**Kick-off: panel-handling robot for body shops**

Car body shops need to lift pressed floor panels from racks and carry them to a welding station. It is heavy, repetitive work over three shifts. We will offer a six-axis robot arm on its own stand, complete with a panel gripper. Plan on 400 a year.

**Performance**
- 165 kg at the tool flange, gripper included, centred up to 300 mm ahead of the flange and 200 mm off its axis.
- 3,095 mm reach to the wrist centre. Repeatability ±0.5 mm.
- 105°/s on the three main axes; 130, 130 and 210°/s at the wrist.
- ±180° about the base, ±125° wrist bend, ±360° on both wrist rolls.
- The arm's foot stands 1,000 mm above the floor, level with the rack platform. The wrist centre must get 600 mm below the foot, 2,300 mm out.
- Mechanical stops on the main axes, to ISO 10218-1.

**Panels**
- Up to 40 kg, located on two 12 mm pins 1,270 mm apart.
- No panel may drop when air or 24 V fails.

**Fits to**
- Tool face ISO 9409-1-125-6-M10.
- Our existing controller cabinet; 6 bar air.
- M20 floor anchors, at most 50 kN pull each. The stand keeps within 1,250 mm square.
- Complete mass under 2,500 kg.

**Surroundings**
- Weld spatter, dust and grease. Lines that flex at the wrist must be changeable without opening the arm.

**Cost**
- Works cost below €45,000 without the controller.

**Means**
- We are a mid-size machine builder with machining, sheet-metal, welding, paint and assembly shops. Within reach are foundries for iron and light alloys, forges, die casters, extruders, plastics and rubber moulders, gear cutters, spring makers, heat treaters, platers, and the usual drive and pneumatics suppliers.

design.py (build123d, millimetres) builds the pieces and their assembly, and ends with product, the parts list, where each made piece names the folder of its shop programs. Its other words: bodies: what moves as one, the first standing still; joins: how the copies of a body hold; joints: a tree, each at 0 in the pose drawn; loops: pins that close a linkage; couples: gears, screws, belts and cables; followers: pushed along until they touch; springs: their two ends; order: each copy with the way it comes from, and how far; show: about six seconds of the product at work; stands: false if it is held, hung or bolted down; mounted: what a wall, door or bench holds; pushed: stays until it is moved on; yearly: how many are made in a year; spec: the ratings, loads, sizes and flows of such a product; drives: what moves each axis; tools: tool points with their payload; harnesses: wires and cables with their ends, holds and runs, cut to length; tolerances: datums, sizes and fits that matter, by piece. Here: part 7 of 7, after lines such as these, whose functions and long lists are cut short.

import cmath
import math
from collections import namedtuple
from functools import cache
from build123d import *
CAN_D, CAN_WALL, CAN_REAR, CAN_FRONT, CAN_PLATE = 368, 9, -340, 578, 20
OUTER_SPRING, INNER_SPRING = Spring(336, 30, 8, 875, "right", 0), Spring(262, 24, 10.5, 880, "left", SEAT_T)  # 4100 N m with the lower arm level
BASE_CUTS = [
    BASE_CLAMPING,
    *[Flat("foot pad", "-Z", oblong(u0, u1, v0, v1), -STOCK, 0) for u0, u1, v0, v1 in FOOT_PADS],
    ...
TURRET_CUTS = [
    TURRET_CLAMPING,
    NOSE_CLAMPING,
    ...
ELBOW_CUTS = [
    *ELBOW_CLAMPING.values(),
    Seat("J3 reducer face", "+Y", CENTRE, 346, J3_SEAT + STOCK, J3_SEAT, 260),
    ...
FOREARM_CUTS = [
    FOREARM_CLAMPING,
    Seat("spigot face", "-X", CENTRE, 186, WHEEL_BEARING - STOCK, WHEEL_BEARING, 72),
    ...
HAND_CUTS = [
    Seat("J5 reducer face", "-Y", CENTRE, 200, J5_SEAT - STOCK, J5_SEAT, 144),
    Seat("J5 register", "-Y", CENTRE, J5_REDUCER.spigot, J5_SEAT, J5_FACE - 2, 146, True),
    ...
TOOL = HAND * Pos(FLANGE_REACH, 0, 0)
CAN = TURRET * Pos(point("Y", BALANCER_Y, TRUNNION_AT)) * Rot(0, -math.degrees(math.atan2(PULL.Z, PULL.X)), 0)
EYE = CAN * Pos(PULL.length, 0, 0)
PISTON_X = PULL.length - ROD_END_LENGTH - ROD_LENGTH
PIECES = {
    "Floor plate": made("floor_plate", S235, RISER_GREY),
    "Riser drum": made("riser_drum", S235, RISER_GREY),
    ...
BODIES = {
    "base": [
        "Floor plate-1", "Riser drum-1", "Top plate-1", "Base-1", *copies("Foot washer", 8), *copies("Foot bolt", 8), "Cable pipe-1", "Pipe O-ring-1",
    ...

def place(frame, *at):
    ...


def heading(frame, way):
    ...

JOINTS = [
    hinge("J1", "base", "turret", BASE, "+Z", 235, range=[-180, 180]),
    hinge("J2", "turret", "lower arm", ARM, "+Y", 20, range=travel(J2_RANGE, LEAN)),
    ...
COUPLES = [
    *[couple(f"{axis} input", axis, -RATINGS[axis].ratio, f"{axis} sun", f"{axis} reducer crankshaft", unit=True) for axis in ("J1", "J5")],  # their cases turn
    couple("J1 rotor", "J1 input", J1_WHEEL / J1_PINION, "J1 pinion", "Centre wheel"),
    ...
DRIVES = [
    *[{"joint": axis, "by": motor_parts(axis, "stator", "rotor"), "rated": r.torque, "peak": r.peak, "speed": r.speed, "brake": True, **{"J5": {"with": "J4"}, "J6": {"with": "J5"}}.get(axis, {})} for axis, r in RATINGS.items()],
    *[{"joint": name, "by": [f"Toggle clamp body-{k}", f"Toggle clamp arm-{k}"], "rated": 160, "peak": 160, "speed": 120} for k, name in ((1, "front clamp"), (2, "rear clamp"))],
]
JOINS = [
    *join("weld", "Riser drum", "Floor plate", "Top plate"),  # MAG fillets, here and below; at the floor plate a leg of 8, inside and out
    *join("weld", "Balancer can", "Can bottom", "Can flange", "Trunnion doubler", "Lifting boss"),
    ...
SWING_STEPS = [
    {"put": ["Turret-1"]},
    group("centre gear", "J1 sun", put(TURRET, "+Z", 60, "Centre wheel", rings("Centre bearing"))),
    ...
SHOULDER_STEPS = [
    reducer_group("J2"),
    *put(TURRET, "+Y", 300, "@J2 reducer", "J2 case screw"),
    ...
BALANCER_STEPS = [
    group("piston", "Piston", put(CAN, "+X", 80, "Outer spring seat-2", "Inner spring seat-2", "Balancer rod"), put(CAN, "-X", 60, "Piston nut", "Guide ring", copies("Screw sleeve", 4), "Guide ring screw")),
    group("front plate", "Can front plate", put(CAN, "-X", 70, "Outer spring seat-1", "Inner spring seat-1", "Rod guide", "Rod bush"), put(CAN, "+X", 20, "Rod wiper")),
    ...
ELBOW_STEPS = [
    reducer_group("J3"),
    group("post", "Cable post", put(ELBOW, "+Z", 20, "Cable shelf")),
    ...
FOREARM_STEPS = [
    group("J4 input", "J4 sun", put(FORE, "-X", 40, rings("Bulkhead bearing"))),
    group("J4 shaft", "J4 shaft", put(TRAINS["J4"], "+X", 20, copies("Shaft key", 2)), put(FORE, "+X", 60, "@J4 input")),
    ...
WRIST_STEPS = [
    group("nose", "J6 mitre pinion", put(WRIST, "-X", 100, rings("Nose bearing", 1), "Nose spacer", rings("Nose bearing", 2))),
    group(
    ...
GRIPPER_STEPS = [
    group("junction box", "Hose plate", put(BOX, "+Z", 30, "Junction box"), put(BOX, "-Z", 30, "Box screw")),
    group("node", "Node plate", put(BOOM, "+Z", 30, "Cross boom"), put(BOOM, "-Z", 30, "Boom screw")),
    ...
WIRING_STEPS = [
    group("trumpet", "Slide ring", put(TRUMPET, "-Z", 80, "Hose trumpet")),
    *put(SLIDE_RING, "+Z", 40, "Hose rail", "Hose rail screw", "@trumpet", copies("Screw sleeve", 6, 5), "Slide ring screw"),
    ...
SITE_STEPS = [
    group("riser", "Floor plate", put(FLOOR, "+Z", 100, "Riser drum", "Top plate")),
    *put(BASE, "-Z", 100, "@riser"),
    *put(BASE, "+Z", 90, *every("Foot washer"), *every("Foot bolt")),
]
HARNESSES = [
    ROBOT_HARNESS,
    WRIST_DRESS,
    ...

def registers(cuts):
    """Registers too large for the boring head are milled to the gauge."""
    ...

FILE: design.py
product = {
    "name": "Six-axis rack-mount industrial robot arm with panel gripper",
    "yearly": 400,
    "pieces": PIECES,
    "bodies": BODIES,
    "joins": JOINS,
    "joints": JOINTS,
    "loops": [{"between": ["rod", "lower arm"], "at": EYE.position, "axis": heading(EYE, "+Y")}],
    "couples": COUPLES,
    "followers": [{"joint": "stop lever", "between": ["Stop lever-1", "Stop dog-1"], "pushed": True}],
    "springs": [
        {"copy": copy, "from": ["rod", place(CAN, PISTON_X + spring.seat, 0, 0)], "to": ["can", place(CAN, CAN_FRONT - spring.seat, 0, 0)]}
        for copy, spring in (("Outer spring-1", OUTER_SPRING), ("Inner spring-1", INNER_SPRING))
    ],
    "drives": DRIVES,
    "tools": [{"on": "Tool flange-1", "at": TOOL.position, "payload_kg": 165}],  # the gripper counts toward it
    "harnesses": HARNESSES,
    "order": SWING_STEPS + SHOULDER_STEPS + BALANCER_STEPS + ELBOW_STEPS + FOREARM_STEPS + WRIST_STEPS + GRIPPER_STEPS + WIRING_STEPS + SITE_STEPS,
    "show": [
        {"move": {"J1": -30, "J2": 62, "J3": 22, "J5": -7}, "seconds": 1.6},
        {"move": {"front clamp": 90, "rear clamp": 90}, "seconds": 0.8},
        {"move": {"J1": 60, "J2": 20, "J3": 10, "J4": 60, "J5": -40, "J6": 90}, "seconds": 1.8},
        {"move": {"front clamp": 0, "rear clamp": 0}, "seconds": 0.8},
        {"move": {"J1": 0, "J2": 0, "J3": 0, "J4": 0, "J5": 0, "J6": 0}, "seconds": 1.6},
    ],
    "tolerances": {name: registers(cuts) for name, cuts in (("Base", BASE_CUTS), ("Turret", TURRET_CUTS), ("Elbow housing", ELBOW_CUTS), ("Forearm", FOREARM_CUTS), ("Hand housing", HAND_CUTS))},
    "stands": False,
    "mounted": ["Floor plate-1"],
    # Mass: an estimate of 1540 kg for the rack-mount robot, with 500 kg of riser and 60 kg of gripper.
    "spec": {"grams": 2100000, "mates": [["Tool flange-1", "PCD 125"]]},
}
